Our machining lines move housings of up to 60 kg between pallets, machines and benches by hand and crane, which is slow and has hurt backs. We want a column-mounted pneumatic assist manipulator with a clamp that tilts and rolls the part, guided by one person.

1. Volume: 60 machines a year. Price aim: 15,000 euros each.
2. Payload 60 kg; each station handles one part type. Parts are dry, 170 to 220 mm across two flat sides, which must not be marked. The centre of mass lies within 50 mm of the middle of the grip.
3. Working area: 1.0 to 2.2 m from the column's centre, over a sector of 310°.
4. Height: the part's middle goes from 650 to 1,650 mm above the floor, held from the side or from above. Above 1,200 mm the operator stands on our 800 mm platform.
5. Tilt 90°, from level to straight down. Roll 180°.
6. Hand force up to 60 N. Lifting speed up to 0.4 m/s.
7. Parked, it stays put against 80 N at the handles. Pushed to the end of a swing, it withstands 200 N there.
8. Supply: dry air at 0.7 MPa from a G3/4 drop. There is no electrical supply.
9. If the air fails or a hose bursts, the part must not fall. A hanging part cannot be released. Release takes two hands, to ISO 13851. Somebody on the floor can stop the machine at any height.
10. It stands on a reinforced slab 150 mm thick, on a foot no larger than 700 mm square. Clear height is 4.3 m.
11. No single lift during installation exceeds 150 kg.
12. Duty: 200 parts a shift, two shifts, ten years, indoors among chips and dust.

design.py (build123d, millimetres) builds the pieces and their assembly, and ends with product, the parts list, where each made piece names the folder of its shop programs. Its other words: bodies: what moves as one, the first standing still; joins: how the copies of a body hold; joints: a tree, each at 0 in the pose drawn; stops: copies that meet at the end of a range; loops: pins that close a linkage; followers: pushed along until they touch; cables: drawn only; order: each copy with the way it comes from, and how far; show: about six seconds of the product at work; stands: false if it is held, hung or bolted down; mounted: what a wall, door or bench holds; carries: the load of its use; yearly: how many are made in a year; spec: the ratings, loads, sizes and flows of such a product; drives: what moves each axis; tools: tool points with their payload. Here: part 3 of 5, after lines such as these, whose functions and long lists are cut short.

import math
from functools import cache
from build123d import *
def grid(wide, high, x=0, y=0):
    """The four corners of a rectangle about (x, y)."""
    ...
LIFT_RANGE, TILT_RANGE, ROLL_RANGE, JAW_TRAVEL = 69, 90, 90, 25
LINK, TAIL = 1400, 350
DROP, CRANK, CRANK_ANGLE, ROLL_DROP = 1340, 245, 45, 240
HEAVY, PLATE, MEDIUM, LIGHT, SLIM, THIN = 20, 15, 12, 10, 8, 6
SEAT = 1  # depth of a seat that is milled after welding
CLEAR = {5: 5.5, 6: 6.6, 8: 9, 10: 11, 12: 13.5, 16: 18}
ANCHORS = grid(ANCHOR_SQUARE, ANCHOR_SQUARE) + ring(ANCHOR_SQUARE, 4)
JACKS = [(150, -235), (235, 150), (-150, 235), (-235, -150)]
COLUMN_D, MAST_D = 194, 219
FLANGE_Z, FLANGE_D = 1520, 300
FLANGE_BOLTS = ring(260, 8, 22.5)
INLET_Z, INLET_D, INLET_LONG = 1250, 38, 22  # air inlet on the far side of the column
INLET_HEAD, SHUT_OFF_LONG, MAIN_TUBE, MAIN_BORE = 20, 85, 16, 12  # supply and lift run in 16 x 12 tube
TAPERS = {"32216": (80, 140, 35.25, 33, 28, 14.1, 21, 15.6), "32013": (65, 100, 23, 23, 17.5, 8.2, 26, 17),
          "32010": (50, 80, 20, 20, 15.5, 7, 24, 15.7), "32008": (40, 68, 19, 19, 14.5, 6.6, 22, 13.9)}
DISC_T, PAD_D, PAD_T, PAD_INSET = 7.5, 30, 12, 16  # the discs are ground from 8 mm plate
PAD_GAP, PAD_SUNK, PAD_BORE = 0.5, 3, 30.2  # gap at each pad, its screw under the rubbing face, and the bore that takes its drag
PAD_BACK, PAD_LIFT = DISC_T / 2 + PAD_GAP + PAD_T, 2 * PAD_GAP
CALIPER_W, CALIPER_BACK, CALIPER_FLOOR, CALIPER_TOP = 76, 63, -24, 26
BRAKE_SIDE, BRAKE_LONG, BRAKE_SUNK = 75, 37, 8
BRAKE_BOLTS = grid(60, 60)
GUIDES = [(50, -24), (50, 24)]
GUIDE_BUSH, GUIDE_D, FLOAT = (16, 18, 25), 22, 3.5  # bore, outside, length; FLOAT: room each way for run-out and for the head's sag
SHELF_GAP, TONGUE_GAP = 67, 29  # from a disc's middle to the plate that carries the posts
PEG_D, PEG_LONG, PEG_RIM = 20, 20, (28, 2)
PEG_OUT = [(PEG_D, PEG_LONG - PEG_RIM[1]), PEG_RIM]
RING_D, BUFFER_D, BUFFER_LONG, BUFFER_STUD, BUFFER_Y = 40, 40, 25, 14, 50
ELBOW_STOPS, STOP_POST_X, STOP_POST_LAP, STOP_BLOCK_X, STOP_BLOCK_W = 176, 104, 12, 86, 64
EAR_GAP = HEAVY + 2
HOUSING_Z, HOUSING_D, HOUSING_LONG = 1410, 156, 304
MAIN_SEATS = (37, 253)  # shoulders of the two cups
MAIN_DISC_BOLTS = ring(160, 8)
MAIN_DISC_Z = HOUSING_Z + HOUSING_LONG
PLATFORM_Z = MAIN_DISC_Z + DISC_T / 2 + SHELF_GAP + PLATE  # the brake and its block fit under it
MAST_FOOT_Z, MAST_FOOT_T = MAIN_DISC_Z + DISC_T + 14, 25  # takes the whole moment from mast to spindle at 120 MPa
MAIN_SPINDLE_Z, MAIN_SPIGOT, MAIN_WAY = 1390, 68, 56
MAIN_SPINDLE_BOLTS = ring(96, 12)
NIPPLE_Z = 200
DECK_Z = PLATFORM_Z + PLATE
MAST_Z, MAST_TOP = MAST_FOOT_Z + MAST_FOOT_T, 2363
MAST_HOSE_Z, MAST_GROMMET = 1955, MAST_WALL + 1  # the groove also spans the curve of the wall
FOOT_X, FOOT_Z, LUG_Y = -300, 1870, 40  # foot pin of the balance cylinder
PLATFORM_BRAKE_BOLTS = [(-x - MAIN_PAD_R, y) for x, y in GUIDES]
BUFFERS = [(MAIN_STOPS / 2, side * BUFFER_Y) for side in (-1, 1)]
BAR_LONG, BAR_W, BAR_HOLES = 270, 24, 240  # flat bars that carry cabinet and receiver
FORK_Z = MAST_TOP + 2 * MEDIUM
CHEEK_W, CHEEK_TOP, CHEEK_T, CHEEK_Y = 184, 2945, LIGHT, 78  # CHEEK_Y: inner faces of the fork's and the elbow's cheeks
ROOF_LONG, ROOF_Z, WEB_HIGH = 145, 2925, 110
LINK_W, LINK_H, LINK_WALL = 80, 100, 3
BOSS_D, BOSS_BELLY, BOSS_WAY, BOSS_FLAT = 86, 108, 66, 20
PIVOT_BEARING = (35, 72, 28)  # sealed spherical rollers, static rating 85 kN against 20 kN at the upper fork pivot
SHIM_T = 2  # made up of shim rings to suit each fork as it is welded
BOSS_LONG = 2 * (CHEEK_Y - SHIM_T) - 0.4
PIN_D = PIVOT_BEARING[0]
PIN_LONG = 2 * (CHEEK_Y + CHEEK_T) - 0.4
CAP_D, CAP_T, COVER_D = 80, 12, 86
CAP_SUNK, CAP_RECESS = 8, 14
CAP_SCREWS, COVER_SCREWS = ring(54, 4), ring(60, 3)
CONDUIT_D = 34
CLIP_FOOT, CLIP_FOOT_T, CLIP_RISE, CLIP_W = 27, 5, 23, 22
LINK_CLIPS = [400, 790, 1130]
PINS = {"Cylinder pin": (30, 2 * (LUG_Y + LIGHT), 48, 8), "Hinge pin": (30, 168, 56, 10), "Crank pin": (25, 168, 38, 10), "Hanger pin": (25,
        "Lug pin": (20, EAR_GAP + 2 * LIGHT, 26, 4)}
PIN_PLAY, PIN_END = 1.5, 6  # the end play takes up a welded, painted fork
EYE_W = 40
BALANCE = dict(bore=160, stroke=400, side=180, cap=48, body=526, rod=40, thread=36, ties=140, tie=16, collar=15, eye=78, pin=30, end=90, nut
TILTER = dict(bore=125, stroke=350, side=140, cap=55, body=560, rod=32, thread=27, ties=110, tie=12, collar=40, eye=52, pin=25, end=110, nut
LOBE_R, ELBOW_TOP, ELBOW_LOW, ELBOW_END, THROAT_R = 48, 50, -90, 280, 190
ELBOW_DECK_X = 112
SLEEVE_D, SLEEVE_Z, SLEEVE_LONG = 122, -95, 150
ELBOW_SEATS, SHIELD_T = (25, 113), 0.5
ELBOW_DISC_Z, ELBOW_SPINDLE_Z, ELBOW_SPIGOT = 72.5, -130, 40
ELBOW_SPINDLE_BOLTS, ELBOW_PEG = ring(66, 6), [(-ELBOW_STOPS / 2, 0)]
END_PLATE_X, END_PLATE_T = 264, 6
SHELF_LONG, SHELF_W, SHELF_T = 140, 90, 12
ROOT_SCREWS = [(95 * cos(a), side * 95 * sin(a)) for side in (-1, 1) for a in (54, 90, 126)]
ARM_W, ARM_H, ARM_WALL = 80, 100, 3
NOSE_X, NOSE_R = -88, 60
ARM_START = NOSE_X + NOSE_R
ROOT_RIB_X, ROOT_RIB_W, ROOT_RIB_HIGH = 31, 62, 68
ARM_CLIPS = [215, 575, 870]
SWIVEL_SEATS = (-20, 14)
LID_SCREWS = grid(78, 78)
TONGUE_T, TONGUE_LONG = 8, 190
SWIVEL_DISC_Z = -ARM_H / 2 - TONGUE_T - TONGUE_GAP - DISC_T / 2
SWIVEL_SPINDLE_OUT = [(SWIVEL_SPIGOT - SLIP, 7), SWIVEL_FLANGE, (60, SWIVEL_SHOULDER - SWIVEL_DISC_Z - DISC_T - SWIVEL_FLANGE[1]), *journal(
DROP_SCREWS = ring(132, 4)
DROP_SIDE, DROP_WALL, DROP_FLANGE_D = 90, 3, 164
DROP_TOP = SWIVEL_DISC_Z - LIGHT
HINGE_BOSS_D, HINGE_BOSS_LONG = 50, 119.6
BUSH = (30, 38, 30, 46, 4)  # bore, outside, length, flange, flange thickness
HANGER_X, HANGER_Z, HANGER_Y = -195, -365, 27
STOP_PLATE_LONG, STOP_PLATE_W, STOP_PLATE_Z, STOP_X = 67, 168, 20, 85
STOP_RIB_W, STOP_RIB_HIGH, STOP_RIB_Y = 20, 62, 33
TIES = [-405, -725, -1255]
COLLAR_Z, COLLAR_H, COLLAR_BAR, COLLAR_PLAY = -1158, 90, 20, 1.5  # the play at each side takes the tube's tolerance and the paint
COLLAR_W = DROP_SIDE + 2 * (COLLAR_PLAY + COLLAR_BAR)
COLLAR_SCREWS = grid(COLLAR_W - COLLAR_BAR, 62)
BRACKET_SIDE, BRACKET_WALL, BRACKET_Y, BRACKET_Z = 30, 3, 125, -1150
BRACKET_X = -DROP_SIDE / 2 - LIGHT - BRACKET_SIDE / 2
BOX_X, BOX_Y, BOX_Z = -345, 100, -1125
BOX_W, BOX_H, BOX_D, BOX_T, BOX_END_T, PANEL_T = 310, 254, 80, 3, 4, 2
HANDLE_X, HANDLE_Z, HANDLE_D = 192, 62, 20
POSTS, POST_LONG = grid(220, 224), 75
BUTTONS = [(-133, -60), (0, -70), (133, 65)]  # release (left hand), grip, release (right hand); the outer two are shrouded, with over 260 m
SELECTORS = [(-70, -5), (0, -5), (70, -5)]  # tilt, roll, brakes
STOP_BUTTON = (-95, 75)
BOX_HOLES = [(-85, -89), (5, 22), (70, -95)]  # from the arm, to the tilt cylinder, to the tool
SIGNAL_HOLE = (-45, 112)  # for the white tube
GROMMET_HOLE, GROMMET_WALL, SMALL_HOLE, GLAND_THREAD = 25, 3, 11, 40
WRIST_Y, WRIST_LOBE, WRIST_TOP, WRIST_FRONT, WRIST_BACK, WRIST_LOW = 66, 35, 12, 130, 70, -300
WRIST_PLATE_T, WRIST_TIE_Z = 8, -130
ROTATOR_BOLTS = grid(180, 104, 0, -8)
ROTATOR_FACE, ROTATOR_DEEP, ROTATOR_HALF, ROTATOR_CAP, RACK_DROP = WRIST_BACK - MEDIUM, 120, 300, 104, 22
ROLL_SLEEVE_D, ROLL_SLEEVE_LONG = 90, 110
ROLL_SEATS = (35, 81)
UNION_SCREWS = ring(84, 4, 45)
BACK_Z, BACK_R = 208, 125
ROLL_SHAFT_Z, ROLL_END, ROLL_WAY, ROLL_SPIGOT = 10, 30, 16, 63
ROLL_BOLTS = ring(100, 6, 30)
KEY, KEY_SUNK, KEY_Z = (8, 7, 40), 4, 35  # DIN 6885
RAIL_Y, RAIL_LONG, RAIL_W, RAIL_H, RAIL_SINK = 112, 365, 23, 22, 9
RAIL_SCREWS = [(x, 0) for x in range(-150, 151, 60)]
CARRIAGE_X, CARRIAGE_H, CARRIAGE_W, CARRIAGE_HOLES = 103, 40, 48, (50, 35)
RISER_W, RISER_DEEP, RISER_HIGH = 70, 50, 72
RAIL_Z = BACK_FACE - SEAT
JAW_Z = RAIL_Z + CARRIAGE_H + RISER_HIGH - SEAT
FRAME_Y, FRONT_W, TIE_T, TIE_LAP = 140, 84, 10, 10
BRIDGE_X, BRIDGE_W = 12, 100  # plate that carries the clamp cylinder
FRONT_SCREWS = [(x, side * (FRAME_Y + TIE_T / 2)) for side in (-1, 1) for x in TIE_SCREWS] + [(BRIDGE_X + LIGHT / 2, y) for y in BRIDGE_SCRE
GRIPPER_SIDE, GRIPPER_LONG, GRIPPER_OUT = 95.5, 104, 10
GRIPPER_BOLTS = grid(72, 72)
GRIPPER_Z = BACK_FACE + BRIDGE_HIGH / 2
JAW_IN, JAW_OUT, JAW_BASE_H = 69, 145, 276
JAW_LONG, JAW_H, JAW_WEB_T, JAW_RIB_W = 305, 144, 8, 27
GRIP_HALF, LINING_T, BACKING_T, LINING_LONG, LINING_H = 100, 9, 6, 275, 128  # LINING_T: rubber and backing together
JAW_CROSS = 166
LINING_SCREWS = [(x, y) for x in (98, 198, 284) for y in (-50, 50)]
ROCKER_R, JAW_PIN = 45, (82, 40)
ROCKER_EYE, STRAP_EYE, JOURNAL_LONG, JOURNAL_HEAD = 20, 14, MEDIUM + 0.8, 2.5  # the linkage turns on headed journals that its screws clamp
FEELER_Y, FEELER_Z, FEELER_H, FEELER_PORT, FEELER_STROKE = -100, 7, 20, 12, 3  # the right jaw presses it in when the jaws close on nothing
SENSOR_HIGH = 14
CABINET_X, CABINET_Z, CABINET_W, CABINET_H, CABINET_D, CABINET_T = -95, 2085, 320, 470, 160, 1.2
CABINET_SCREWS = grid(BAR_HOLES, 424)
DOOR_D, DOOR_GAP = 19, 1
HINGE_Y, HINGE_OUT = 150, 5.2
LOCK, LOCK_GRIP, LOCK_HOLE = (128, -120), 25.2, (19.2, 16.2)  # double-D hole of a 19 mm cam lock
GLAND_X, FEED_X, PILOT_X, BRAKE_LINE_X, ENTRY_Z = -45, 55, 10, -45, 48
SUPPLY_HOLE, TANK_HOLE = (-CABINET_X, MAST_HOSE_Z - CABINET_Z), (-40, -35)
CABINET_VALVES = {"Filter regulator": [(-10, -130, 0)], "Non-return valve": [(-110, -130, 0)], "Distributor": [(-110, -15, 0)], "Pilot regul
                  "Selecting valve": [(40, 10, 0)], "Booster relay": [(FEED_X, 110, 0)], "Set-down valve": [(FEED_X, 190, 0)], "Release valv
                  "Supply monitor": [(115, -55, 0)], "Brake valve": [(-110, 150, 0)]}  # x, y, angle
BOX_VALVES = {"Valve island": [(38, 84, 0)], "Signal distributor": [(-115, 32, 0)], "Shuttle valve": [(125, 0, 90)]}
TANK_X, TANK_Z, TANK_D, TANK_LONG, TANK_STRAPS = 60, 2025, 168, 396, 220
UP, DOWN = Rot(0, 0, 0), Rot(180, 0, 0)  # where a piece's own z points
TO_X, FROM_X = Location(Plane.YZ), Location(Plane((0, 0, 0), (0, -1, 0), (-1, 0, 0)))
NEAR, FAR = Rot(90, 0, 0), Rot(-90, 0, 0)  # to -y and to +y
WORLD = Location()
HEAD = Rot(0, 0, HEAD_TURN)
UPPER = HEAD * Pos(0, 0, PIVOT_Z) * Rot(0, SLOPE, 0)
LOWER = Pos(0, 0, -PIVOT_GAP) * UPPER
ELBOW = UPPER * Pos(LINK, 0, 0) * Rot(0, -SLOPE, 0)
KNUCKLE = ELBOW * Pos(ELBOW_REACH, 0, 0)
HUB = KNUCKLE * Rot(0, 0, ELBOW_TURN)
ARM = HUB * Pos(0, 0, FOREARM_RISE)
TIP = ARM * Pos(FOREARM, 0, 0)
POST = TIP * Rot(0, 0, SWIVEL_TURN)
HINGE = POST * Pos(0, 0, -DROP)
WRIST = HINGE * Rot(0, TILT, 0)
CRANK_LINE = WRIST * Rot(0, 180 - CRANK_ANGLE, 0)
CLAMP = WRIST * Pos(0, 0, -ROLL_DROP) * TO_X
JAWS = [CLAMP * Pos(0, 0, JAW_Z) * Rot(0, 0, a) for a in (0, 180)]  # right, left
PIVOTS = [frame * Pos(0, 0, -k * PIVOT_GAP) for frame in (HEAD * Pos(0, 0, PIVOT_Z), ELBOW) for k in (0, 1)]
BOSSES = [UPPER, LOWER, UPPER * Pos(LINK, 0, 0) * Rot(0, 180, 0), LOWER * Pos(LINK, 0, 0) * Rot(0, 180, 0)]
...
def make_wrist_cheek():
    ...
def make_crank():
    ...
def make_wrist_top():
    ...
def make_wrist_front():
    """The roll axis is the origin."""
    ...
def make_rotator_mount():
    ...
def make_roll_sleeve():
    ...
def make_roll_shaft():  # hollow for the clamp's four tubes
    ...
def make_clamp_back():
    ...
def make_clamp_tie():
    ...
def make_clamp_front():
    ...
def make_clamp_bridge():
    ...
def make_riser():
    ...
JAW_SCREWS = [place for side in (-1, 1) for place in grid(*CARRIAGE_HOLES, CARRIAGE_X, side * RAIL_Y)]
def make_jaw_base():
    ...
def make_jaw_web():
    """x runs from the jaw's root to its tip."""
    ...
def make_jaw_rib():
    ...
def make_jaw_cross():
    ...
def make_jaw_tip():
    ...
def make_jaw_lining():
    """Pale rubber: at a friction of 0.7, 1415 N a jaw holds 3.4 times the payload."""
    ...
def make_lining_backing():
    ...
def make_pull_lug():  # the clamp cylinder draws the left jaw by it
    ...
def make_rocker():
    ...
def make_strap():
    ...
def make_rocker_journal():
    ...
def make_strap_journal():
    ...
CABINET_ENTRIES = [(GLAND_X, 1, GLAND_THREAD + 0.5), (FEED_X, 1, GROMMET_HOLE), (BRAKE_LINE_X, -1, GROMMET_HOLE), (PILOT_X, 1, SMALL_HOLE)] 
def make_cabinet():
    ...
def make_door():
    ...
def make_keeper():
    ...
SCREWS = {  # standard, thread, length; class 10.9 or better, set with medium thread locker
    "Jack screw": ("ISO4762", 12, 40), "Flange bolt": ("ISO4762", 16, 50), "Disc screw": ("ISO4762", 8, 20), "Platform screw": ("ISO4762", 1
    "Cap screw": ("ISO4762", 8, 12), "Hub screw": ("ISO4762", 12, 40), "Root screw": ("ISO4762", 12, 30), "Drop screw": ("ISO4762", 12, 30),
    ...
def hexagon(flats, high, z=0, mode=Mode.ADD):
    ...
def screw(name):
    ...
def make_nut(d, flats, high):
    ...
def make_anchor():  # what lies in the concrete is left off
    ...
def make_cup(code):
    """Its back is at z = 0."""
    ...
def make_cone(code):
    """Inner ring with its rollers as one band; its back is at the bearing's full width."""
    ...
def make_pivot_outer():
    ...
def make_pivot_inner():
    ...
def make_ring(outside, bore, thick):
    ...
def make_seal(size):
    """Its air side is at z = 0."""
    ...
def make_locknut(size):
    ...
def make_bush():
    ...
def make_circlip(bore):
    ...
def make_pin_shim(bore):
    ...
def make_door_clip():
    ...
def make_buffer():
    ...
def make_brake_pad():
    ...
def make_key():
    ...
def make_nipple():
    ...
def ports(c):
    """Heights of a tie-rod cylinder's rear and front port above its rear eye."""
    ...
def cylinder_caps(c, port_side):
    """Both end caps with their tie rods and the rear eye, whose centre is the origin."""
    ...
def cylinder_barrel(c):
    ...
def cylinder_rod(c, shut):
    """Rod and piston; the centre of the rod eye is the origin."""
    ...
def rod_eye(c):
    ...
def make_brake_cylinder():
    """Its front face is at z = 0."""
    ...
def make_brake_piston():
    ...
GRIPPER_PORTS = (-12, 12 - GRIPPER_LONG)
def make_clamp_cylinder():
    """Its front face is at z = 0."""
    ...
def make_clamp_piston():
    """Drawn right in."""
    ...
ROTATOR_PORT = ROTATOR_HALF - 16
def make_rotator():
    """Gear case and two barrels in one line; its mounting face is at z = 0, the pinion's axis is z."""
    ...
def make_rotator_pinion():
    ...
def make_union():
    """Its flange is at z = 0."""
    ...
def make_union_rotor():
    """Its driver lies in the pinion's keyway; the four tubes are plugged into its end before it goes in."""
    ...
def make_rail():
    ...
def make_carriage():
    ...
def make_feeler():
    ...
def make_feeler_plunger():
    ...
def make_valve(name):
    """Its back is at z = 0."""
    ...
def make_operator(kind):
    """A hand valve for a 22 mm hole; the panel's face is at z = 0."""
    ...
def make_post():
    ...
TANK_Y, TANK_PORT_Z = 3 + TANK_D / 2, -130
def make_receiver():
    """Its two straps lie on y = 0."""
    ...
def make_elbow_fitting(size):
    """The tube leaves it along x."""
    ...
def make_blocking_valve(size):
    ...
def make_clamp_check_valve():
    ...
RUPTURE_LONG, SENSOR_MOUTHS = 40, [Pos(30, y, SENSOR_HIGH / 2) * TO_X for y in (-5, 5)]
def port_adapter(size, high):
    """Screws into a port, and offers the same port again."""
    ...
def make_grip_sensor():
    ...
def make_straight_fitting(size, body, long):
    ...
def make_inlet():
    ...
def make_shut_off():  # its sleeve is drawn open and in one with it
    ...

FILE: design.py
def make_clip():
    """The conduit runs along x, CLIP_RISE above the foot."""
    with BuildPart() as clip:
        with BuildSketch(Plane.YZ):
            with Locations((0, CLIP_RISE)):
                Circle(CONDUIT_D / 2 + 5)
            with Locations((-12, 0)):
                Rectangle(CLIP_FOOT + 19, CLIP_FOOT_T, align=Align.MIN)
            with Locations((0, CLIP_RISE + CONDUIT_D / 2 + 5)):
                Rectangle(10, 8)  # its catch
            with Locations((0, CLIP_RISE)):
                Circle(CONDUIT_D / 2 + 0.5, mode=Mode.SUBTRACT)
        extrude(amount=CLIP_W / 2, both=True)
        blind_holes([(0, CLIP_FOOT)], CLEAR[5], CLIP_FOOT_T, Plane.XY.offset(CLIP_FOOT_T))
    return clip.part


def make_tie():
    """Drawn round the drop arm and the conduit on its left."""
    half, r = DROP_SIDE / 2, CONDUIT_D / 2 + 1
    with BuildSketch() as inside:
        with BuildLine():
            for x, y in grid(DROP_SIDE - 4 * DROP_WALL, DROP_SIDE - 4 * DROP_WALL):
                CenterArc((x, y), 2 * DROP_WALL + 0.05, 0, 360)
            CenterArc((0, -half - r), r, 0, 360)
        make_hull()
    with BuildPart() as tie:
        with BuildSketch():
            offset(inside.sketch, 1.5)
            add(inside.sketch, mode=Mode.SUBTRACT)
        extrude(amount=4.8)
    return tie.part


def make_wrist_tie():
    with BuildPart() as tie:
        with BuildSketch() as band:
            Rectangle(WRIST_FRONT - WRIST_BACK + 0.1, 2 * (WRIST_Y + SLIM) + 0.1)
            inside = band.face()
            offset(amount=1.5)
            add(inside, mode=Mode.SUBTRACT)
        extrude(amount=4.8)
    return tie.part


LEAF_LONG, LEAF_GROOVE = 25, 25.3


def hinge_half(side, way):
    """A barrel along y with the wing that is welded on; way says which side of the seam the wing lies."""
    with BuildPart() as half:
        with BuildSketch(Plane.XZ):
            Circle(5)
            with Locations((HINGE_OUT - 3, way * 0.5)):
                Rectangle(3, 15, align=(Align.MIN, Align.MIN if way > 0 else Align.MAX))
        extrude(amount=-side * LEAF_LONG)
        if side < 0:
            with Locations(Plane.XZ):
                Cylinder(3, LEAF_LONG + 3, align=SINK)
            with BuildSketch(Plane.XZ.offset(-LEAF_GROOVE)):
                Circle(3)
                Circle(2, mode=Mode.SUBTRACT)
            extrude(amount=-0.75, mode=Mode.SUBTRACT)  # for the clip that keeps the door on
        else:
            holes([(0, 0)], 6.06, Plane.XZ)
    return half.part


def make_lock_barrel():
    with BuildPart() as barrel:
        Cylinder(9.5, 25, align=SINK)
        Box(19, 16, 50, mode=Mode.INTERSECT)
        Cylinder(11.5, 2.5, align=RISE)
        holes([(0, 0)], 13.1)
        blind_holes([(0, 0)], 16.1, 2, Plane.XY.offset(2.5))
    return barrel.part


def make_lock_plug():
    with BuildPart() as plug:
        with Locations((0, 0, 2.5)):
            Cylinder(6.5, 2.5 + LOCK_GRIP, align=SINK)
            Box(7.9, 7.9, 4.3 + LOCK_GRIP, align=SINK)
            Box(2.3, 7.8, 30, mode=Mode.SUBTRACT)
        with Locations((0, 0, 0.55)):
            Cylinder(8, 1.95, align=RISE)
            Box(2.3, 7.8, 10, mode=Mode.SUBTRACT)
        blind_holes([(0, 0)], 5, 9, Plane((0, 0, -LOCK_GRIP - 1.8), z_dir=(0, 0, -1)))
    return plug.part


def make_lock_tongue():
    with BuildPart() as tongue:
        with BuildSketch():
            with Locations((10, 0)):
                SlotCenterToCenter(20, 16)
            Rectangle(8, 8, mode=Mode.SUBTRACT)
        extrude(amount=2)
    return tongue.part


@cache
def make_grommet(sheet, lip=2, hole=GROMMET_HOLE):
    """Its groove begins at z = 0."""
    with BuildPart() as grommet:
        with BuildSketch(Plane.XZ):
            with Locations((hole / 2 - GROMMET_WALL, sheet / 2)):
                RectangleRounded(GROMMET_WALL + lip, sheet + 4, 0.8, align=(Align.MIN, Align.CENTER))
            with Locations((hole / 2, 0)):
                Rectangle(6, sheet, align=Align.MIN, mode=Mode.SUBTRACT)
        revolve(axis=Axis.Z)
    return grommet.part


def make_gland():
    with BuildPart() as gland:
        Cylinder(GLAND_THREAD / 2, 12, align=SINK)
        hexagon(46, 8)
        Cylinder(21.5, 24, align=RISE)
        holes([(0, 0)], CONDUIT_D + 2)
    return gland.part


# ---------------------------------------------------------------- places


def spots(frame, places, z=0, turn=UP):
    return [frame * Pos(x, y, z) * turn for x, y in places]


def sides(frame, inner, thick):
    """Two plates upright in the x-z plane, the near one first."""
    return [frame * Pos(0, y, 0) * NEAR for y in (-inner, inner + thick)]


def ends(frame, y):
    """Two faces that look outward, the near one first, each with the frame's x."""
    return [frame * Pos(0, -y, 0) * NEAR, frame * Pos(0, y, 0) * FAR]


def pin_place(frame, name):
    """The head lies on the frame's z side."""
    _, grip, _, high = PINS[name]
    return frame * Pos(0, 0, grip / 2 + high) * DOWN


def circlip_place(frame, name):
    return frame * Pos(0, 0, -PINS[name][1] / 2 - PIN_PLAY - 0.05) * DOWN


MAIN = HEAD * Pos(0, 0, HOUSING_Z)
MAIN_CUPS = [MAIN * Pos(0, 0, MAIN_SEATS[0]) * DOWN, MAIN * Pos(0, 0, MAIN_SEATS[1])]
ELBOW_CUPS = [KNUCKLE * Pos(0, 0, SLEEVE_Z + ELBOW_SEATS[0]) * DOWN, KNUCKLE * Pos(0, 0, SLEEVE_Z + ELBOW_SEATS[1])]
SWIVEL_CUPS = [TIP * Pos(0, 0, SWIVEL_SEATS[0]) * DOWN, TIP * Pos(0, 0, SWIVEL_SEATS[1])]
ROLL_CUPS = [CLAMP * Pos(0, 0, WRIST_BACK + ROLL_SEATS[0]) * DOWN, CLAMP * Pos(0, 0, WRIST_BACK + ROLL_SEATS[1])]
CAP_PLACES = [end for k in (0, 1, 3) for end in ends(PIVOTS[k], CHEEK_Y + CHEEK_T)]
COVER_PLACES = ends(PIVOTS[2], CHEEK_Y + CHEEK_T)
BEARING_PLACES = [end for pivot in PIVOTS for end in ends(pivot, BOSS_LONG / 2 - PIVOT_BEARING[2])]
FOOT_PIN, TOP_PIN = HEAD * Pos(FOOT_X, 0, FOOT_Z), UPPER * Pos(-TAIL, 0, 0)
HANGER, CRANK_END = POST * Pos(HANGER_X, 0, HANGER_Z), CRANK_LINE * Pos(CRANK, 0, 0)
BALANCE_EYE, TILT_EYE = BALANCE_LINE * Pos(0, 0, BALANCE_SPAN), TILT_LINE * Pos(0, 0, TILT_SPAN)
LARGE_CLIPS = [circlip_place(FOOT_PIN * NEAR, "Cylinder pin"), circlip_place(TOP_PIN * NEAR, "Cylinder pin"), circlip_place(HINGE * FAR, "Hinge pin")]
SMALL_CLIPS, LUG_CLIP = [circlip_place(HANGER * FAR, "Hanger pin"), circlip_place(CRANK_END * FAR, "Crank pin")], circlip_place(LUG_PIVOT, "Lug pin")
UNDER_CLIP = Pos(0, 0, -PIN_PLAY - 0.05)
INLET = Pos(0, COLUMN_D / 2 - 10, INLET_Z) * FAR
COLLAR = POST * Pos(0, 0, COLLAR_Z) * TO_X
DOOR_FACE = CABINET_D + DOOR_GAP + DOOR_D
DOOR_HINGES = [CABINET * Pos(-CABINET_W / 2 - HINGE_OUT, y, CABINET_D + DOOR_GAP / 2) for y in (-HINGE_Y, HINGE_Y)]
LOCK_PLACE = CABINET * Pos(*LOCK, DOOR_FACE)
ENTRIES = [CABINET * Pos(x, side * (CABINET_H / 2 - CABINET_T), ENTRY_Z) * Rot(-90 * side, 0, 0) for x, side, _ in CABINET_ENTRIES]
VALVES = {name: [frame * Pos(x, y, t) * Rot(0, 0, angle) for x, y, angle in places]
          for frame, t, valves in ((CABINET, CABINET_T, CABINET_VALVES), (STATION, BOX_T, BOX_VALVES)) for name, places in valves.items()}
PANEL = STATION * Pos(0, 0, BOX_T + POST_LONG + PANEL_T)
CLIP_PADS = [*[UPPER * Pos(x, 0, LINK_H / 2) for x in LINK_CLIPS], *[ARM * Pos(x, 0, ARM_H / 2) * Rot(0, 0, 180) for x in ARM_CLIPS]]
CLIPS = [*[pad * Pos(0, 0, THIN) for pad in CLIP_PADS], CAP_PLACES[2] * Rot(0, 0, 250) * Pos(0, -CLIP_FOOT, CAP_T)]
WEBS = [jaw * Pos(GRIP_HALF + LINING_T, 0, MEDIUM) * Rot(0, -90, 0) for jaw in JAWS]  # z points into the gap
STRAPS = [jaw * Pos(0, ROCKER_R, MEDIUM + 0.12) * Rot(0, 0, math.degrees(math.atan2(JAW_PIN[1] - ROCKER_R, JAW_PIN[0]))) for jaw in JAWS]
STRAP_PINS = [*[jaw * Pos(0, ROCKER_R, MEDIUM + 0.06) for jaw in JAWS], *[jaw * Pos(*JAW_PIN, MEDIUM) for jaw in JAWS]]
UNION = CLAMP * Pos(0, 0, ROTATOR_FACE - ROTATOR_DEEP) * DOWN
BRAKE_CYLINDERS = [place * Pos(0, 0, CALIPER_FLOOR) * Rot(0, 0, a) for place, a in zip(FLOATING, (-90, 90, 0))]
PAD_SEATS = [place * seat * Pos(0, 0, -PAD_BACK) for seat in (UP, DOWN) for place in FLOATING]  # the moving pads, then the fixed ones
BRAKE_PORTS = [place * Pos(BRAKE_SIDE / 2, 0, 11 - BRAKE_LONG) * TO_X * Rot(0, 0, a) for place, a in zip(BRAKE_CYLINDERS, (0, 140, 0))]
CLOSE_PORT, OPEN_PORT = (GRIPPER * Pos(GRIPPER_SIDE / 2, 0, z) * TO_X for z in GRIPPER_PORTS)
SENSOR = OPEN_PORT * Rot(0, 0, 70)
SMALL_ELBOWS = [*BRAKE_PORTS, *[ROTATOR * Pos(side * ROTATOR_PORT, ROTATOR_CAP / 2, 0) * FAR * Rot(0, 0, 90 + side * 90) for side in (1, -1)],
                OPEN_PORT * Pos(0, 0, SENSOR_HIGH) * Rot(0, 0, 120), CLOSE_PORT * Rot(0, 0, 110)]
LIFT_PORT = BALANCE_LINE * Pos(BALANCE["side"] / 2, 0, ports(BALANCE)[1]) * TO_X
LIFT_VALVE = LIFT_PORT * Pos(0, 0, RUPTURE_LONG) * Rot(0, 0, 125)
LARGE_ELBOWS = [*[TILT_LINE * Pos(TILTER["side"] / 2, 0, z) * TO_X * Rot(0, 0, a) for z, a in zip(ports(TILTER), (50, 25))],
                TANK * Pos(-TANK_D / 2 - 8, TANK_Y, TANK_PORT_Z) * FROM_X * Rot(0, 0, 90)]
FEELER = JAWS[0] * Pos(0, FEELER_Y, 0)

if __name__ == "__main__":
    gusset, housing_flange, carrier_bar, fork_cheek, fork_rib, foot_lug = make_gusset(), make_housing_flange(), make_carrier_bar(), make_fork_cheek(), make_fork_rib(), make_foot_lug()
    link_boss, tail_plate, pivot_pin, pivot_cap, pivot_cover = make_link_boss(), make_tail_plate(), make_pivot_pin(), make_pivot_cap(), make_pivot_cover()
    pivot_outer, pivot_inner, shim, cylinder_pin, tail_spacer = make_pivot_outer(), make_pivot_inner(), make_ring(45, PIN_D + 0.1, SHIM_T), make_cylinder_pin(), make_tail_spacer()
    elbow_cheek, elbow_deck, elbow_end, root_rib, nose_side = make_elbow_cheek(), make_elbow_deck(), make_elbow_end(), make_root_rib(), make_nose_side()
    caliper, guide_post, tongue_post, brake_pad = make_caliper(), make_guide_post(), make_tongue_post(), make_brake_pad()
    stop_ear, buffer, stop_rib, door_clip = make_stop_ear(), make_buffer(), make_stop_rib(), make_door_clip()
    brake_cylinder, brake_piston, hanger_lug, collar_bar, box_end, handle = make_brake_cylinder(), make_brake_piston(), make_hanger_lug(), make_collar_bar(), make_box_end(), make_handle()
    wrist_cheek, crank, crank_spacer, bush, clamp_tie, riser = make_wrist_cheek(), make_crank(), make_crank_spacer(), make_bush(), make_clamp_tie(), make_riser()
    jaw_base, jaw_web, jaw_rib, jaw_cross, jaw_tip, jaw_lining = make_jaw_base(), make_jaw_web(), make_jaw_rib(), make_jaw_cross(), make_jaw_tip(), make_jaw_lining()
    strap, strap_journal, rail, carriage, anchor, post, clip, tie = make_strap(), make_strap_journal(), make_rail(), make_carriage(), make_anchor(), make_post(), make_clip(), make_tie()
    stop_peg, link_tube, clip_pad, lining_backing = make_stop_peg(), make_link_tube(), make_clip_pad(), make_lining_backing()
    hinge_pin_half, hinge_eye_half = hinge_half(-1, -1), hinge_half(1, 1)
    assembly = Compound(children=[
        WORLD * make_base_plate(),  # Base plate-1
        Pos(0, 0, PLATE) * make_column(),  # Column-1
        *[Rot(0, 0, a) * Pos(COLUMN_D / 2, THIN / 2, PLATE) * NEAR * gusset for a in range(45, 360, 90)],  # Gusset
        HEAD * Pos(0, 0, MAST_TOP) * make_flange(),  # Flange-1
        *[HEAD * Pos(0, 0, z) * housing_flange for z in (FLANGE_Z, FLANGE_Z - PLATE)],  # Housing flange
        INLET * make_inlet_socket(),  # Inlet socket-1
        INLET * Pos(0, 0, INLET_LONG) * make_inlet(),  # Air inlet-1
        INLET * Pos(0, 0, INLET_LONG + INLET_HEAD) * make_shut_off(),  # Shut-off valve-1
        *[place * anchor for place in spots(WORLD, ANCHORS)],  # Anchor
        *[place * screw("Jack screw") for place in spots(WORLD, JACKS, 40)],  # Jack screw
        *[place * make_nut(12, 18, 10.8) for place in spots(WORLD, JACKS, PLATE)],  # Jack nut
        *[place * screw("Flange bolt") for z in (FLANGE_Z + PLATE, FORK_Z) for place in spots(HEAD, FLANGE_BOLTS, z)],  # Flange bolt
        *[place * make_nut(16, 24, 14.8) for z in (FLANGE_Z - PLATE, MAST_TOP) for place in spots(HEAD, FLANGE_BOLTS, z, DOWN)],  # Flange nut
        MAIN * make_main_housing(),  # Main housing-1
        MAIN * Pos(0, HOUSING_D / 2, NIPPLE_Z) * FAR * make_nipple(),  # Grease nipple-1
        *[place * make_cup("32216") for place in MAIN_CUPS],  # Main cup
        *[place * make_cone("32216") for place in MAIN_CUPS],  # Main cone
        HEAD * Pos(0, 0, MAIN_DISC_Z) * DOWN * make_seal("Main"),  # Main seal-1
        HEAD * Pos(0, 0, MAIN_SPINDLE_Z) * make_main_spindle(),  # Main spindle-1
        MAIN_CUPS[0] * Pos(0, 0, TAPERS["32216"][2]) * make_locknut("Main"),  # Main locknut-1
        HEAD * Pos(0, 0, MAIN_DISC_Z) * make_main_disc(),  # Main disc-1
        *[place * screw("Disc screw") for place in spots(HEAD, MAIN_DISC_BOLTS, MAIN_DISC_Z + DISC_T)],  # Disc screw
        *[place * stop_peg for place in PEGS],  # Stop peg
        *[place * make_ring(RING_D, *PEG_OUT[0]) for place in PEGS[1:]],  # Stop ring
        HINGE * Pos(STOP_X, 0, STOP_PLATE_Z + LIGHT) * make_nut(10, 16, 8.4),  # Stop nut-1
        *[place * screw("Stop screw") for place in (PEGS[0] * Pos(0, 0, PEG_LONG + DISC_T), PEGS[2] * Pos(0, 0, -DISC_T) * DOWN)],  # Stop screw
        PEGS[1] * Pos(0, 0, -DISC_T - PLATE) * DOWN * screw("Elbow stop screw"),  # Elbow stop screw-1
        HEAD * Pos(0, 0, PLATFORM_Z) * make_platform(),  # Platform-1
        *[place * screw("Platform screw") for place in spots(HEAD, MAIN_SPINDLE_BOLTS, MAST_Z)],  # Platform screw
        HEAD * Pos(0, 0, MAST_FOOT_Z) * make_mast_foot(),  # Mast foot-1
        HEAD * Pos(0, 0, MAST_Z) * make_mast(),  # Mast-1
        *[place * foot_lug for place in sides(FOOT_PIN, LUG_Y, LIGHT)],  # Foot lug
        LUG_PIVOT * Pos(0, 0, -HEAVY / 2) * make_stop_lug(),  # Stop lug-1
        *[LUG_PIVOT * Pos(0, 0, z) * stop_ear for z in (-EAR_GAP / 2 - LIGHT, EAR_GAP / 2)],  # Stop ear
        pin_place(LUG_PIVOT, "Lug pin") * make_lug_pin(),  # Lug pin-1

        LUG_CLIP * UNDER_CLIP * make_pin_shim(20),  # Lug shim-1
        LUG_CLIP * make_circlip(20),  # Lug circlip-1
        *[place * buffer for place in spots(HEAD, BUFFERS, PLATFORM_Z, DOWN)],  # Buffer
        *[CABINET * Pos(0, y, -LIGHT) * carrier_bar for _, y in CABINET_SCREWS[:2]],  # Carrier bar
        *[TANK * Pos(0, 0, side * TANK_STRAPS / 2) * NEAR * carrier_bar for side in (-1, 1)],  # Carrier bar
        HEAD * Pos(0, 0, FORK_Z - MEDIUM) * make_fork_foot(),  # Fork foot-1
        *[place * fork_cheek for place in sides(PIVOTS[0], CHEEK_Y, CHEEK_T)],  # Fork cheek
        *[HEAD * Rot(0, 0, a) * Pos(CHEEK_Y + CHEEK_T, SLIM / 2, FORK_Z) * NEAR * fork_rib for a in (-90, 90)],  # Fork rib
        HEAD * Pos(12, 0, ROOF_Z) * make_fork_roof(),  # Fork roof-1
        HEAD * Pos(-THIN / 2, 0, FORK_Z + WEB_HIGH / 2) * TO_X * make_fork_web(),  # Fork web-1
        *[link * Pos(BOSS_FLAT, 0, 0) * link_tube for link in (UPPER, LOWER)],  # Link tube
        *[place * clip_pad for place in CLIP_PADS],  # Clip pad
        *[place * Pos(0, BOSS_LONG / 2, 0) * NEAR * link_boss for place in BOSSES],  # Link boss
        *[place * tail_plate for place in sides(UPPER, LUG_Y, LIGHT)],  # Tail plate
        *[place * pivot_outer for place in BEARING_PLACES],  # Pivot outer ring
        *[place * pivot_inner for place in BEARING_PLACES],  # Pivot inner ring
        *[place * shim for pivot in PIVOTS for place in ends(pivot, CHEEK_Y - SHIM_T)],  # Shim
        *[place * Pos(0, PIN_LONG / 2, 0) * NEAR * pivot_pin for place in PIVOTS],  # Pivot pin
        *[place * pivot_cap for place in CAP_PLACES],  # Pivot cap
        *[place * pivot_cover for place in COVER_PLACES],  # Pivot cover
        *[place * screw("Cap screw") for cap in CAP_PLACES for place in spots(cap, CAP_SCREWS, CAP_T - CAP_SUNK)],  # Cap screw
        *[place * screw("Cap screw") for cap in COVER_PLACES for place in spots(cap, COVER_SCREWS, CAP_T - CAP_SUNK)],  # Cap screw
        BALANCE_LINE * cylinder_caps(BALANCE, 1),  # Balance caps-1
        BALANCE_LINE * cylinder_barrel(BALANCE),  # Balance barrel-1
        BALANCE_EYE * cylinder_rod(BALANCE, BALANCE_SHUT),  # Balance rod-1
        BALANCE_EYE * Pos(0, 0, -BALANCE["end"]) * DOWN * make_nut(BALANCE["thread"], BALANCE["af"], BALANCE["nut"]),  # Balance nut-1
        BALANCE_EYE * rod_eye(BALANCE),  # Balance eye-1
        BALANCE_LINE * Pos(BALANCE["side"] / 2, 0, ports(BALANCE)[0]) * TO_X * make_straight_fitting("lift", 28, 46),  # Silencer-1
        *[pin_place(place * NEAR, "Cylinder pin") * cylinder_pin for place in (FOOT_PIN, TOP_PIN)],  # Cylinder pin
        *[place * tail_spacer for place in ends(TOP_PIN, EYE_W / 2 + 0.5)],  # Tail spacer
        *[place * UNDER_CLIP * make_pin_shim(30) for place in LARGE_CLIPS],  # Large pin shim
        *[place * make_circlip(30) for place in LARGE_CLIPS],  # Large circlip
        *[place * elbow_cheek for place in sides(ELBOW, CHEEK_Y, CHEEK_T)],  # Elbow cheek
        *[KNUCKLE * Pos(0, 0, z) * elbow_deck for z in (ELBOW_LOW, ELBOW_TOP - LIGHT)],  # Elbow deck
        *[ELBOW * Pos(x, 0, (ELBOW_TOP + ELBOW_LOW) / 2) * TO_X * elbow_end for x in (ELBOW_DECK_X + 4, END_PLATE_X)],  # Elbow end
        KNUCKLE * Pos(0, 0, SLEEVE_Z) * make_elbow_sleeve(),  # Elbow sleeve-1
        CALIPERS[1] * Pos(0, 0, -SHELF_GAP - SHELF_T) * make_brake_shelf(),  # Brake shelf-1
        KNUCKLE * Pos(0, HEAVY / 2, ELBOW_TOP) * NEAR * make_stop_post(),  # Stop post-1
        *[place * make_cup("32013") for place in ELBOW_CUPS],  # Elbow cup
        *[place * make_cone("32013") for place in ELBOW_CUPS],  # Elbow cone
        KNUCKLE * Pos(0, 0, SLEEVE_Z + SLEEVE_LONG) * DOWN * make_seal("Elbow"),  # Elbow seal-1
        HUB * Pos(0, 0, ELBOW_SPINDLE_Z) * make_elbow_spindle(),  # Elbow spindle-1
        ELBOW_CUPS[0] * Pos(0, 0, TAPERS["32013"][2]) * make_ring(99.5, 65.1, SHIELD_T),  # Grease shield-1
        ELBOW_CUPS[0] * Pos(0, 0, TAPERS["32013"][2] + SHIELD_T) * make_locknut("Elbow"),  # Elbow locknut-1
        HUB * Pos(0, 0, ELBOW_DISC_Z) * make_elbow_disc(),  # Elbow disc-1
        HUB * Pos(0, 0, ELBOW_DISC_Z + DISC_T) * make_elbow_hub(),  # Elbow hub-1
        *[place * screw("Hub screw") for place in spots(HUB, ELBOW_SPINDLE_BOLTS, ELBOW_DISC_Z + DISC_T + PLATE)],  # Hub screw
        ARM * Pos(0, 0, -ARM_H / 2 - PLATE) * make_root_flange(),  # Root flange-1
        *[place * make_ring(24, 13, 2.5) for place in spots(ARM, ROOT_SCREWS, -ARM_H / 2)],  # Root washer
        *[place * screw("Root screw") for place in spots(ARM, ROOT_SCREWS, 2.5 - ARM_H / 2)],  # Root screw
        ARM * Pos(ARM_START, 0, 0) * make_forearm(),  # Forearm-1
        *[place * nose_side for place in sides(ARM * Pos(ARM_START, 0, -ARM_H / 2), ARM_W / 2 - ARM_WALL, ARM_WALL)],  # Nose side
        ARM * Pos(NOSE_X, 0, -ARM_H / 2) * Location(Plane((0, 0, 0), (0, 0, 1), (1, 0, 0))) * make_nose_strip(),  # Nose strip-1
        *[ARM * Pos(x, 0, -ARM_H / 2) * Rot(0, 0, a) * Pos(ARM_W / 2, THIN / 2, 0) * NEAR * root_rib for x in (-ROOT_RIB_X - 2, ROOT_RIB_X) for a in (-90, 90)],  # Root rib
        TIP * make_tip_block(),  # Tip block-1
        TIP * Pos(0, 0, -ARM_H / 2 - TONGUE_T) * make_brake_tongue(),  # Brake tongue-1
        TIP * Pos(STOP_BLOCK_X, 0, -ARM_H / 2 - TONGUE_T - STOP_BLOCK_HIGH / 2) * TO_X * make_stop_block(),  # Stop block-1
        TIP * Pos(0, 0, ARM_H / 2) * make_tip_lid(),  # Tip lid-1
        *[place * screw("Lid screw") for place in spots(TIP, LID_SCREWS, ARM_H / 2 + LIGHT)],  # Lid screw
        *[place * make_cup("32010") for place in SWIVEL_CUPS],  # Swivel cup
        *[place * make_cone("32010") for place in SWIVEL_CUPS],  # Swivel cone
        TIP * Pos(0, 0, -ARM_H / 2) * make_seal("Swivel"),  # Swivel seal-1
        POST * Pos(0, 0, SWIVEL_DISC_Z + DISC_T - SWIVEL_SPINDLE_OUT[0][1]) * make_swivel_spindle(),  # Swivel spindle-1
        SWIVEL_CUPS[1] * Pos(0, 0, TAPERS["32010"][2]) * make_locknut("Swivel"),  # Swivel locknut-1
        POST * Pos(0, 0, SWIVEL_DISC_Z) * make_swivel_disc(),  # Swivel disc-1
        *[place * caliper for place in FLOATING],  # Caliper
        *[place * make_ring(GUIDE_BUSH[1], GUIDE_BUSH[0], GUIDE_BUSH[2]) for c in FLOATING for place in spots(c, GUIDES, -GUIDE_BUSH[2] / 2)],  # Guide bush
        *[place * guide_post for c in CALIPERS[:2] for place in spots(c, GUIDES, -SHELF_GAP)],  # Guide post
        *[place * tongue_post for place in spots(CALIPERS[2], GUIDES, TONGUE_GAP, DOWN)],  # Tongue post
        *[place * brake_cylinder for place in BRAKE_CYLINDERS],  # Brake cylinder
        *[place * brake_piston for place in BRAKE_CYLINDERS],  # Brake piston
        *[place * screw("Brake screw") for c in BRAKE_CYLINDERS for place in spots(c, BRAKE_BOLTS, BRAKE_SUNK - BRAKE_LONG, DOWN)],  # Brake screw
        *[place * brake_pad for place in PAD_SEATS],  # Brake pad
        *[place * Pos(0, 0, PAD_T - PAD_SUNK) * screw("Pad screw") for place in PAD_SEATS],  # Pad screw
        CALIPERS[0] * Pos(0, 0, -SHELF_GAP - PLATE) * make_brake_block(),  # Brake block-1
        *[place * screw("Platform brake screw") for place in spots(HEAD, PLATFORM_BRAKE_BOLTS, DECK_Z)],  # Platform brake screw
        *[place * screw("Shelf screw") for place in spots(CALIPERS[1], GUIDES, -SHELF_GAP - SHELF_T, DOWN)],  # Shelf screw
        *[place * screw("Tongue screw") for place in spots(CALIPERS[2], GUIDES, TONGUE_GAP + TONGUE_T)],  # Tongue screw
        POST * Pos(0, 0, DROP_TOP) * make_drop_flange(),  # Drop flange-1
        *[place * screw("Drop screw") for place in spots(POST, DROP_SCREWS, DROP_TOP, DOWN)],  # Drop screw
        POST * Pos(0, 0, DROP_TOP) * Rot(0, 90, 0) * make_drop_arm(),  # Drop arm-1
        HINGE * Pos(0, HINGE_BOSS_LONG / 2, 0) * NEAR * make_hinge_boss(),  # Hinge boss-1
        *[place * DOWN * bush for place in ends(HINGE, HINGE_BOSS_LONG / 2 + BUSH[4])],  # Hinge bush
        *[place * make_ring(42, BUSH[0] + 0.1, SHIM_T) for place in ends(HINGE, WRIST_Y - SHIM_T)],  # Hinge shim
        *[place * hanger_lug for place in sides(HANGER, HANGER_Y, LIGHT)],  # Hanger lug
        HINGE * Pos(0, 0, STOP_PLATE_Z) * make_stop_plate(),  # Stop plate-1
        *[HINGE * Pos(DROP_SIDE / 2, y, STOP_PLATE_Z) * FAR * stop_rib for y in (-STOP_RIB_Y - THIN, STOP_RIB_Y)],  # Stop rib
        HINGE * Pos(STOP_X, 0, WRIST_TOP + SCREWS["Tilt stop"][2]) * screw("Tilt stop"),  # Tilt stop-1
        TILT_LINE * cylinder_caps(TILTER, 1),  # Tilt caps-1
        TILT_LINE * cylinder_barrel(TILTER),  # Tilt barrel-1
        TILT_EYE * cylinder_rod(TILTER, TILT_SHUT),  # Tilt rod-1
        TILT_EYE * Pos(0, 0, -TILTER["end"]) * DOWN * make_nut(TILTER["thread"], TILTER["af"], TILTER["nut"]),  # Tilt nut-1
        TILT_EYE * rod_eye(TILTER),  # Tilt eye-1
        pin_place(HANGER * FAR, "Hanger pin") * make_hanger_pin(),  # Hanger pin-1
        pin_place(HINGE * FAR, "Hinge pin") * make_hinge_pin(),  # Hinge pin-1
        pin_place(CRANK_END * FAR, "Crank pin") * make_crank_pin(),  # Crank pin-1
        *[place * crank_spacer for place in ends(CRANK_END, EYE_W / 2 + 0.5)],  # Crank spacer
        *[place * UNDER_CLIP * make_pin_shim(25) for place in SMALL_CLIPS],  # Small pin shim
        *[place * make_circlip(25) for place in SMALL_CLIPS],  # Small circlip
        COLLAR * Pos(0, 0, DROP_SIDE / 2) * make_collar_front(),  # Collar front-1
        COLLAR * Pos(0, 0, -DROP_SIDE / 2 - LIGHT) * make_collar_back(),  # Collar back-1
        *[COLLAR * Pos(side * (COLLAR_W - COLLAR_BAR) / 2, 0, -DROP_SIDE / 2) * collar_bar for side in (-1, 1)],  # Collar bar
        *[place * screw("Collar screw") for place in spots(COLLAR, COLLAR_SCREWS, DROP_SIDE / 2 + LIGHT)],  # Collar screw
        POST * Pos(BRACKET_X, BRACKET_Y - CROSS_LONG, BRACKET_Z) * Rot(0, 0, 90) * DOWN * make_bracket_cross(),  # Bracket cross-1
        POST * Pos(BOX_X + THIN, BRACKET_Y, BRACKET_Z) * make_bracket_leg(),  # Bracket leg-1
        POST * Pos(BOX_X, BRACKET_Y, BRACKET_Z) * TO_X * make_bracket_pad(),  # Bracket pad-1
        STATION * make_control_box(),  # Control box-1
        *[STATION * Pos(0, y, 0) * NEAR * box_end for y in (-BOX_H / 2, BOX_H / 2 + BOX_END_T)],  # Box end
        *[STATION * Pos(x, BOX_H / 2, HANDLE_Z) * NEAR * handle for x in (-HANDLE_X, HANDLE_X)],  # Handle
        *[place * screw("Handle screw") for x in (-HANDLE_X, HANDLE_X) for place in ends(STATION * Pos(x, 0, HANDLE_Z), BOX_H / 2 + BOX_END_T)],  # Handle screw
        *[place * post for place in spots(STATION, POSTS, BOX_T)],  # Post
        *[place * screw("Post screw") for place in spots(STATION, POSTS, 0, DOWN) + spots(PANEL, POSTS)],  # Post screw
        PANEL * Pos(0, 0, -PANEL_T) * make_button_panel(),  # Button panel-1
        PANEL * Pos(*BUTTONS[1]) * make_operator("push"),  # Push button-1
        *[place * make_operator("shrouded") for place in spots(PANEL, BUTTONS[::2])],  # Release button
        *[place * make_operator("turn") for place in spots(PANEL, SELECTORS)],  # Selector
        PANEL * Pos(*STOP_BUTTON) * make_operator("stop"),  # Stop button-1
        *[place * make_nut(22, 27, 5) for place in spots(PANEL, BUTTONS + SELECTORS + [STOP_BUTTON], -PANEL_T, DOWN)],  # Button nut
        *[place * wrist_cheek for place in sides(WRIST, WRIST_Y, SLIM)],  # Wrist cheek
        *[place * crank for place in sides(CRANK_LINE, WRIST_Y + SLIM, LIGHT)],  # Crank
        WRIST * Pos((WRIST_FRONT + WRIST_BACK) / 2, 0, 0) * make_wrist_top(),  # Wrist top-1
        CLAMP * Pos(0, 0, WRIST_FRONT - WRIST_PLATE_T) * make_wrist_front(),  # Wrist front-1
        CLAMP * Pos(0, 0, ROTATOR_FACE) * make_rotator_mount(),  # Rotator mount-1
        CLAMP * Pos(0, 0, WRIST_BACK) * make_roll_sleeve(),  # Roll sleeve-1
        *[place * make_cup("32008") for place in ROLL_CUPS],  # Roll cup
        *[place * make_cone("32008") for place in ROLL_CUPS],  # Roll cone
        CLAMP * Pos(0, 0, WRIST_BACK + ROLL_SLEEVE_LONG) * DOWN * make_seal("Roll"),  # Roll seal-1
        CLAMP * Pos(0, 0, ROLL_SHAFT_Z) * make_roll_shaft(),  # Roll shaft-1
        ROLL_CUPS[0] * Pos(0, 0, TAPERS["32008"][2]) * make_locknut("Roll"),  # Roll locknut-1
        CLAMP * Location(Plane((0, ROLL_END / 2 - KEY_SUNK, KEY_Z), (0, 0, 1), (0, 1, 0))) * make_key(),  # Key-1
        CLAMP * Pos(0, 0, ROTATOR_FACE) * make_rotator(),  # Rotator-1
        CLAMP * Pos(0, 0, ROTATOR_FACE) * make_rotator_pinion(),  # Rotator pinion-1
        *[place * screw("Rotator screw") for place in spots(CLAMP, ROTATOR_BOLTS, WRIST_BACK)],  # Rotator screw
        UNION * make_union(),  # Union-1
        UNION * make_union_rotor(),  # Union rotor-1
        *[place * screw("Union screw") for place in spots(UNION, UNION_SCREWS, 8)],  # Union screw
        CLAMP * Pos(0, 0, BACK_Z) * make_clamp_back(),  # Clamp back-1
        *[place * screw("Roll screw") for place in spots(CLAMP, ROLL_BOLTS, BACK_Z - LIGHT, DOWN)],  # Roll screw
        *[CLAMP * Pos(0, y, BACK_Z - TIE_LAP) * NEAR * clamp_tie for y in (-FRAME_Y, FRAME_Y + TIE_T)],  # Clamp tie
        CLAMP * Pos(0, 0, JAW_Z - LIGHT) * make_clamp_front(),  # Clamp front-1
        *[place * screw("Front screw") for place in spots(CLAMP, FRONT_SCREWS, JAW_Z)],  # Front screw
        CLAMP * Pos(BRIDGE_X, 0, GRIPPER_Z) * TO_X * make_clamp_bridge(),  # Clamp bridge-1
        *[CLAMP * Pos(0, side * RAIL_Y, RAIL_Z) * rail for side in (-1, 1)],  # Rail
        *[place * screw("Rail screw") for side in (-1, 1) for place in spots(CLAMP * Pos(0, side * RAIL_Y, 0), RAIL_SCREWS, RAIL_Z + RAIL_H - RAIL_SINK)],  # Rail screw
        *[jaw * Pos(CARRIAGE_X, side * RAIL_Y, RAIL_Z - JAW_Z) * carriage for jaw in JAWS for side in (-1, 1)],  # Carriage
        *[jaw * Pos(CARRIAGE_X, side * RAIL_Y, SEAT - RISER_HIGH) * riser for jaw in JAWS for side in (-1, 1)],  # Riser
        GRIPPER * make_clamp_cylinder(),  # Clamp cylinder-1
        GRIPPER * Pos(0, 0, JAW_TRAVEL) * make_clamp_piston(),  # Clamp piston-1
        *[place * screw("Gripper screw") for place in spots(GRIPPER, GRIPPER_BOLTS, LIGHT)],  # Gripper screw
        GRIPPER * Pos(0, 0, GRIPPER_OUT + JAW_TRAVEL) * make_push_rod(),  # Push rod-1
        JAWS[1] * Pos(JAW_IN + PLATE, 0, GRIPPER_Z - JAW_Z) * Rot(0, -90, 0) * make_pull_lug(),  # Pull lug-1
        JAWS[1] * Pos(JAW_IN + PLATE, 0, GRIPPER_Z - JAW_Z) * TO_X * screw("Pull screw"),  # Pull screw-1
        *[jaw * jaw_base for jaw in JAWS],  # Jaw base
        *[place * screw("Jaw screw") for jaw in JAWS for place in spots(jaw, JAW_SCREWS, MEDIUM)],  # Jaw screw
        *[web * Pos(0, 0, -JAW_WEB_T) * jaw_web for web in WEBS],  # Jaw web
        *[web * Pos((JAW_LONG - THIN) / 2, y, -JAW_WEB_T - JAW_RIB_W / 2) * NEAR * jaw_rib for web in WEBS for y in (THIN - JAW_H / 2, JAW_H / 2)],  # Jaw rib
        *[jaw * Pos(GRIP_HALF + LINING_T + JAW_WEB_T + JAW_RIB_W / 2, 0, JAW_CROSS) * jaw_cross for jaw in JAWS],  # Jaw cross
        *[jaw * Pos(GRIP_HALF + LINING_T + (JAW_WEB_T + JAW_RIB_W) / 2, 0, MEDIUM + JAW_LONG - THIN) * jaw_tip for jaw in JAWS],  # Jaw tip
        *[web * lining_backing for web in WEBS],  # Lining backing
        *[web * Pos(0, 0, BACKING_T) * jaw_lining for web in WEBS],  # Jaw lining
        *[place * screw("Lining screw") for web in WEBS for place in spots(web, LINING_SCREWS, BACKING_T)],  # Lining screw
        JAWS[0] * Pos(0, 0, 0.06) * Rot(0, 0, 90) * make_rocker(),  # Rocker-1
        *[place * strap for place in STRAPS],  # Strap
        JAWS[0] * make_rocker_journal(),  # Rocker journal-1
        JAWS[0] * Pos(0, 0, JOURNAL_LONG + JOURNAL_HEAD) * screw("Rocker screw"),  # Rocker screw-1
        *[place * strap_journal for place in STRAP_PINS],  # Strap journal
        *[place * Pos(0, 0, JOURNAL_LONG + JOURNAL_HEAD) * screw("Strap screw") for place in STRAP_PINS],  # Strap screw
        FEELER * make_feeler(),  # Feeler valve-1
        FEELER * make_feeler_plunger(),  # Feeler plunger-1
        *[place * screw("Feeler screw") for place in spots(FEELER, valve_screws([(0, 0)]), FEELER_H)],  # Feeler screw
        CABINET * make_cabinet(),  # Cabinet-1
        *[place * screw("Carrier screw") for place in spots(CABINET, CABINET_SCREWS, CABINET_T)],  # Carrier screw
        CABINET * Pos(CABINET_W / 2 - CABINET_T - 7, LOCK[1], DOOR_FACE - 25) * make_keeper(),  # Keeper-1
        CABINET * Pos(0, 0, DOOR_FACE) * Rot(0, 180, 0) * make_door(),  # Door-1
        *[place * hinge_pin_half for place in DOOR_HINGES],  # Hinge leaf
        *[place * hinge_eye_half for place in DOOR_HINGES],  # Door leaf
        *[place * Pos(0, LEAF_GROOVE + 0.02, 0) * FAR * door_clip for place in DOOR_HINGES],  # Door clip
        LOCK_PLACE * make_lock_barrel(),  # Lock barrel-1
        LOCK_PLACE * Pos(0, 0, -CABINET_T) * DOWN * make_nut(19, 22, 3),  # Lock nut-1
        LOCK_PLACE * make_lock_plug(),  # Lock plug-1
        LOCK_PLACE * Pos(0, 0, -LOCK_GRIP - 2) * make_lock_tongue(),  # Lock tongue-1
        LOCK_PLACE * Pos(0, 0, -LOCK_GRIP - 2) * DOWN * screw("Lock screw"),  # Lock screw-1
        ENTRIES[0] * Pos(0, 0, CABINET_T) * make_gland(),  # Conduit gland-1
        ENTRIES[0] * DOWN * make_nut(GLAND_THREAD, 50, 7),  # Gland nut-1
        *[place * make_grommet(CABINET_T) for place in ENTRIES[1:3] + spots(CABINET, [SUPPLY_HOLE, TANK_HOLE])],  # Cabinet grommet
        *[place * make_grommet(BOX_T) for place in spots(STATION, BOX_HOLES)],  # Box grommet
        ENTRIES[3] * make_grommet(CABINET_T, 1, SMALL_HOLE),  # Pilot grommet-1
        STATION * Pos(*SIGNAL_HOLE) * make_grommet(BOX_T, 1, SMALL_HOLE),  # Signal grommet-1
        HEAD * Pos(0, -MAST_D / 2, MAST_HOSE_Z) * FAR * make_grommet(MAST_GROMMET, 1),  # Mast grommet-1
        *[place * make_valve("Filter regulator") for place in VALVES["Filter regulator"]],  # Filter regulator
        *[place * make_valve("Non-return valve") for place in VALVES["Non-return valve"]],  # Non-return valve
        *[place * make_valve("Distributor") for place in VALVES["Distributor"]],  # Distributor
        *[place * make_valve("Pilot regulator") for place in VALVES["Pilot regulator"]],  # Pilot regulator
        *[place * make_valve("Selecting valve") for place in VALVES["Selecting valve"]],  # Selecting valve
        *[place * make_valve("Booster relay") for place in VALVES["Booster relay"]],  # Booster relay
        *[place * make_valve("Set-down valve") for place in VALVES["Set-down valve"]],  # Set-down valve
        *[place * make_valve("Release valve") for place in VALVES["Release valve"]],  # Release valve
        *[place * make_valve("Supply monitor") for place in VALVES["Supply monitor"]],  # Supply monitor
        *[place * make_valve("Brake valve") for place in VALVES["Brake valve"]],  # Brake valve
        *[place * make_valve("Valve island") for place in VALVES["Valve island"]],  # Valve island
        *[place * make_valve("Signal distributor") for place in VALVES["Signal distributor"]],  # Signal distributor
        *[place * make_valve("Shuttle valve") for place in VALVES["Shuttle valve"]],  # Shuttle valve
        *[place * screw("Valve screw") for place in spots(CABINET, CABINET_VALVE_SCREWS, 0, DOWN) + spots(STATION, BOX_VALVE_SCREWS, 0, DOWN)],  # Valve screw
        TANK * make_receiver(),  # Receiver-1
        *[place * screw("Tank screw") for place in spots(TANK * FAR, grid(BAR_HOLES, TANK_STRAPS), 3)],  # Tank screw
        TANK * Pos(0, TANK_Y, 0) * Rot(0, 0, 52) * Pos(TANK_D / 2 + 10, 0, 0) * TO_X * make_straight_fitting("small", 13, 32),  # Safety valve-1
        *[place * make_elbow_fitting("small") for place in SMALL_ELBOWS[:3]],  # Small elbow
        *[place * make_elbow_fitting("small") for place in SMALL_ELBOWS[3:6]],  # Flow control
        SMALL_ELBOWS[6] * make_clamp_check_valve(),  # Clamp check valve-1
        SENSOR * make_grip_sensor(),  # Grip sensor-1
        LIFT_PORT * port_adapter("lift", RUPTURE_LONG),  # Rupture valve-1
        LIFT_VALVE * make_blocking_valve("lift"),  # Lift valve-1

        *[place * make_blocking_valve("large") for place in LARGE_ELBOWS[:2]],  # Blocking valve
        LARGE_ELBOWS[2] * make_elbow_fitting("large"),  # Receiver elbow-1
        TANK * Pos(0, TANK_Y, -TANK_LONG / 2) * DOWN * make_straight_fitting("small", 11, 18),  # Drain cock-1
        *[place * clip for place in CLIPS],  # Conduit clip
        *[place * Pos(0, CLIP_FOOT, CLIP_FOOT_T) * screw("Clip screw") for place in CLIPS],  # Clip screw
        *[POST * Pos(0, 0, z) * tie for z in TIES],  # Cable tie
        WRIST * Pos((WRIST_FRONT + WRIST_BACK) / 2, 0, WRIST_TIE_Z) * make_wrist_tie(),  # Wrist tie-1
    ])

# ---------------------------------------------------------------- product

YELLOW, ZINC, BRIGHT, BLACK, SILVER = "#f5b90f paint", "zinc steel", "ground steel", "blackened steel", "aluminium"
S235, S355, C45, ALLOY, STAINLESS, ALUMINIUM = "mild steel S235", "structural steel S355", "steel C45", "alloy steel 42CrMo4", "stainless steel 304", "aluminium 6061-T6"
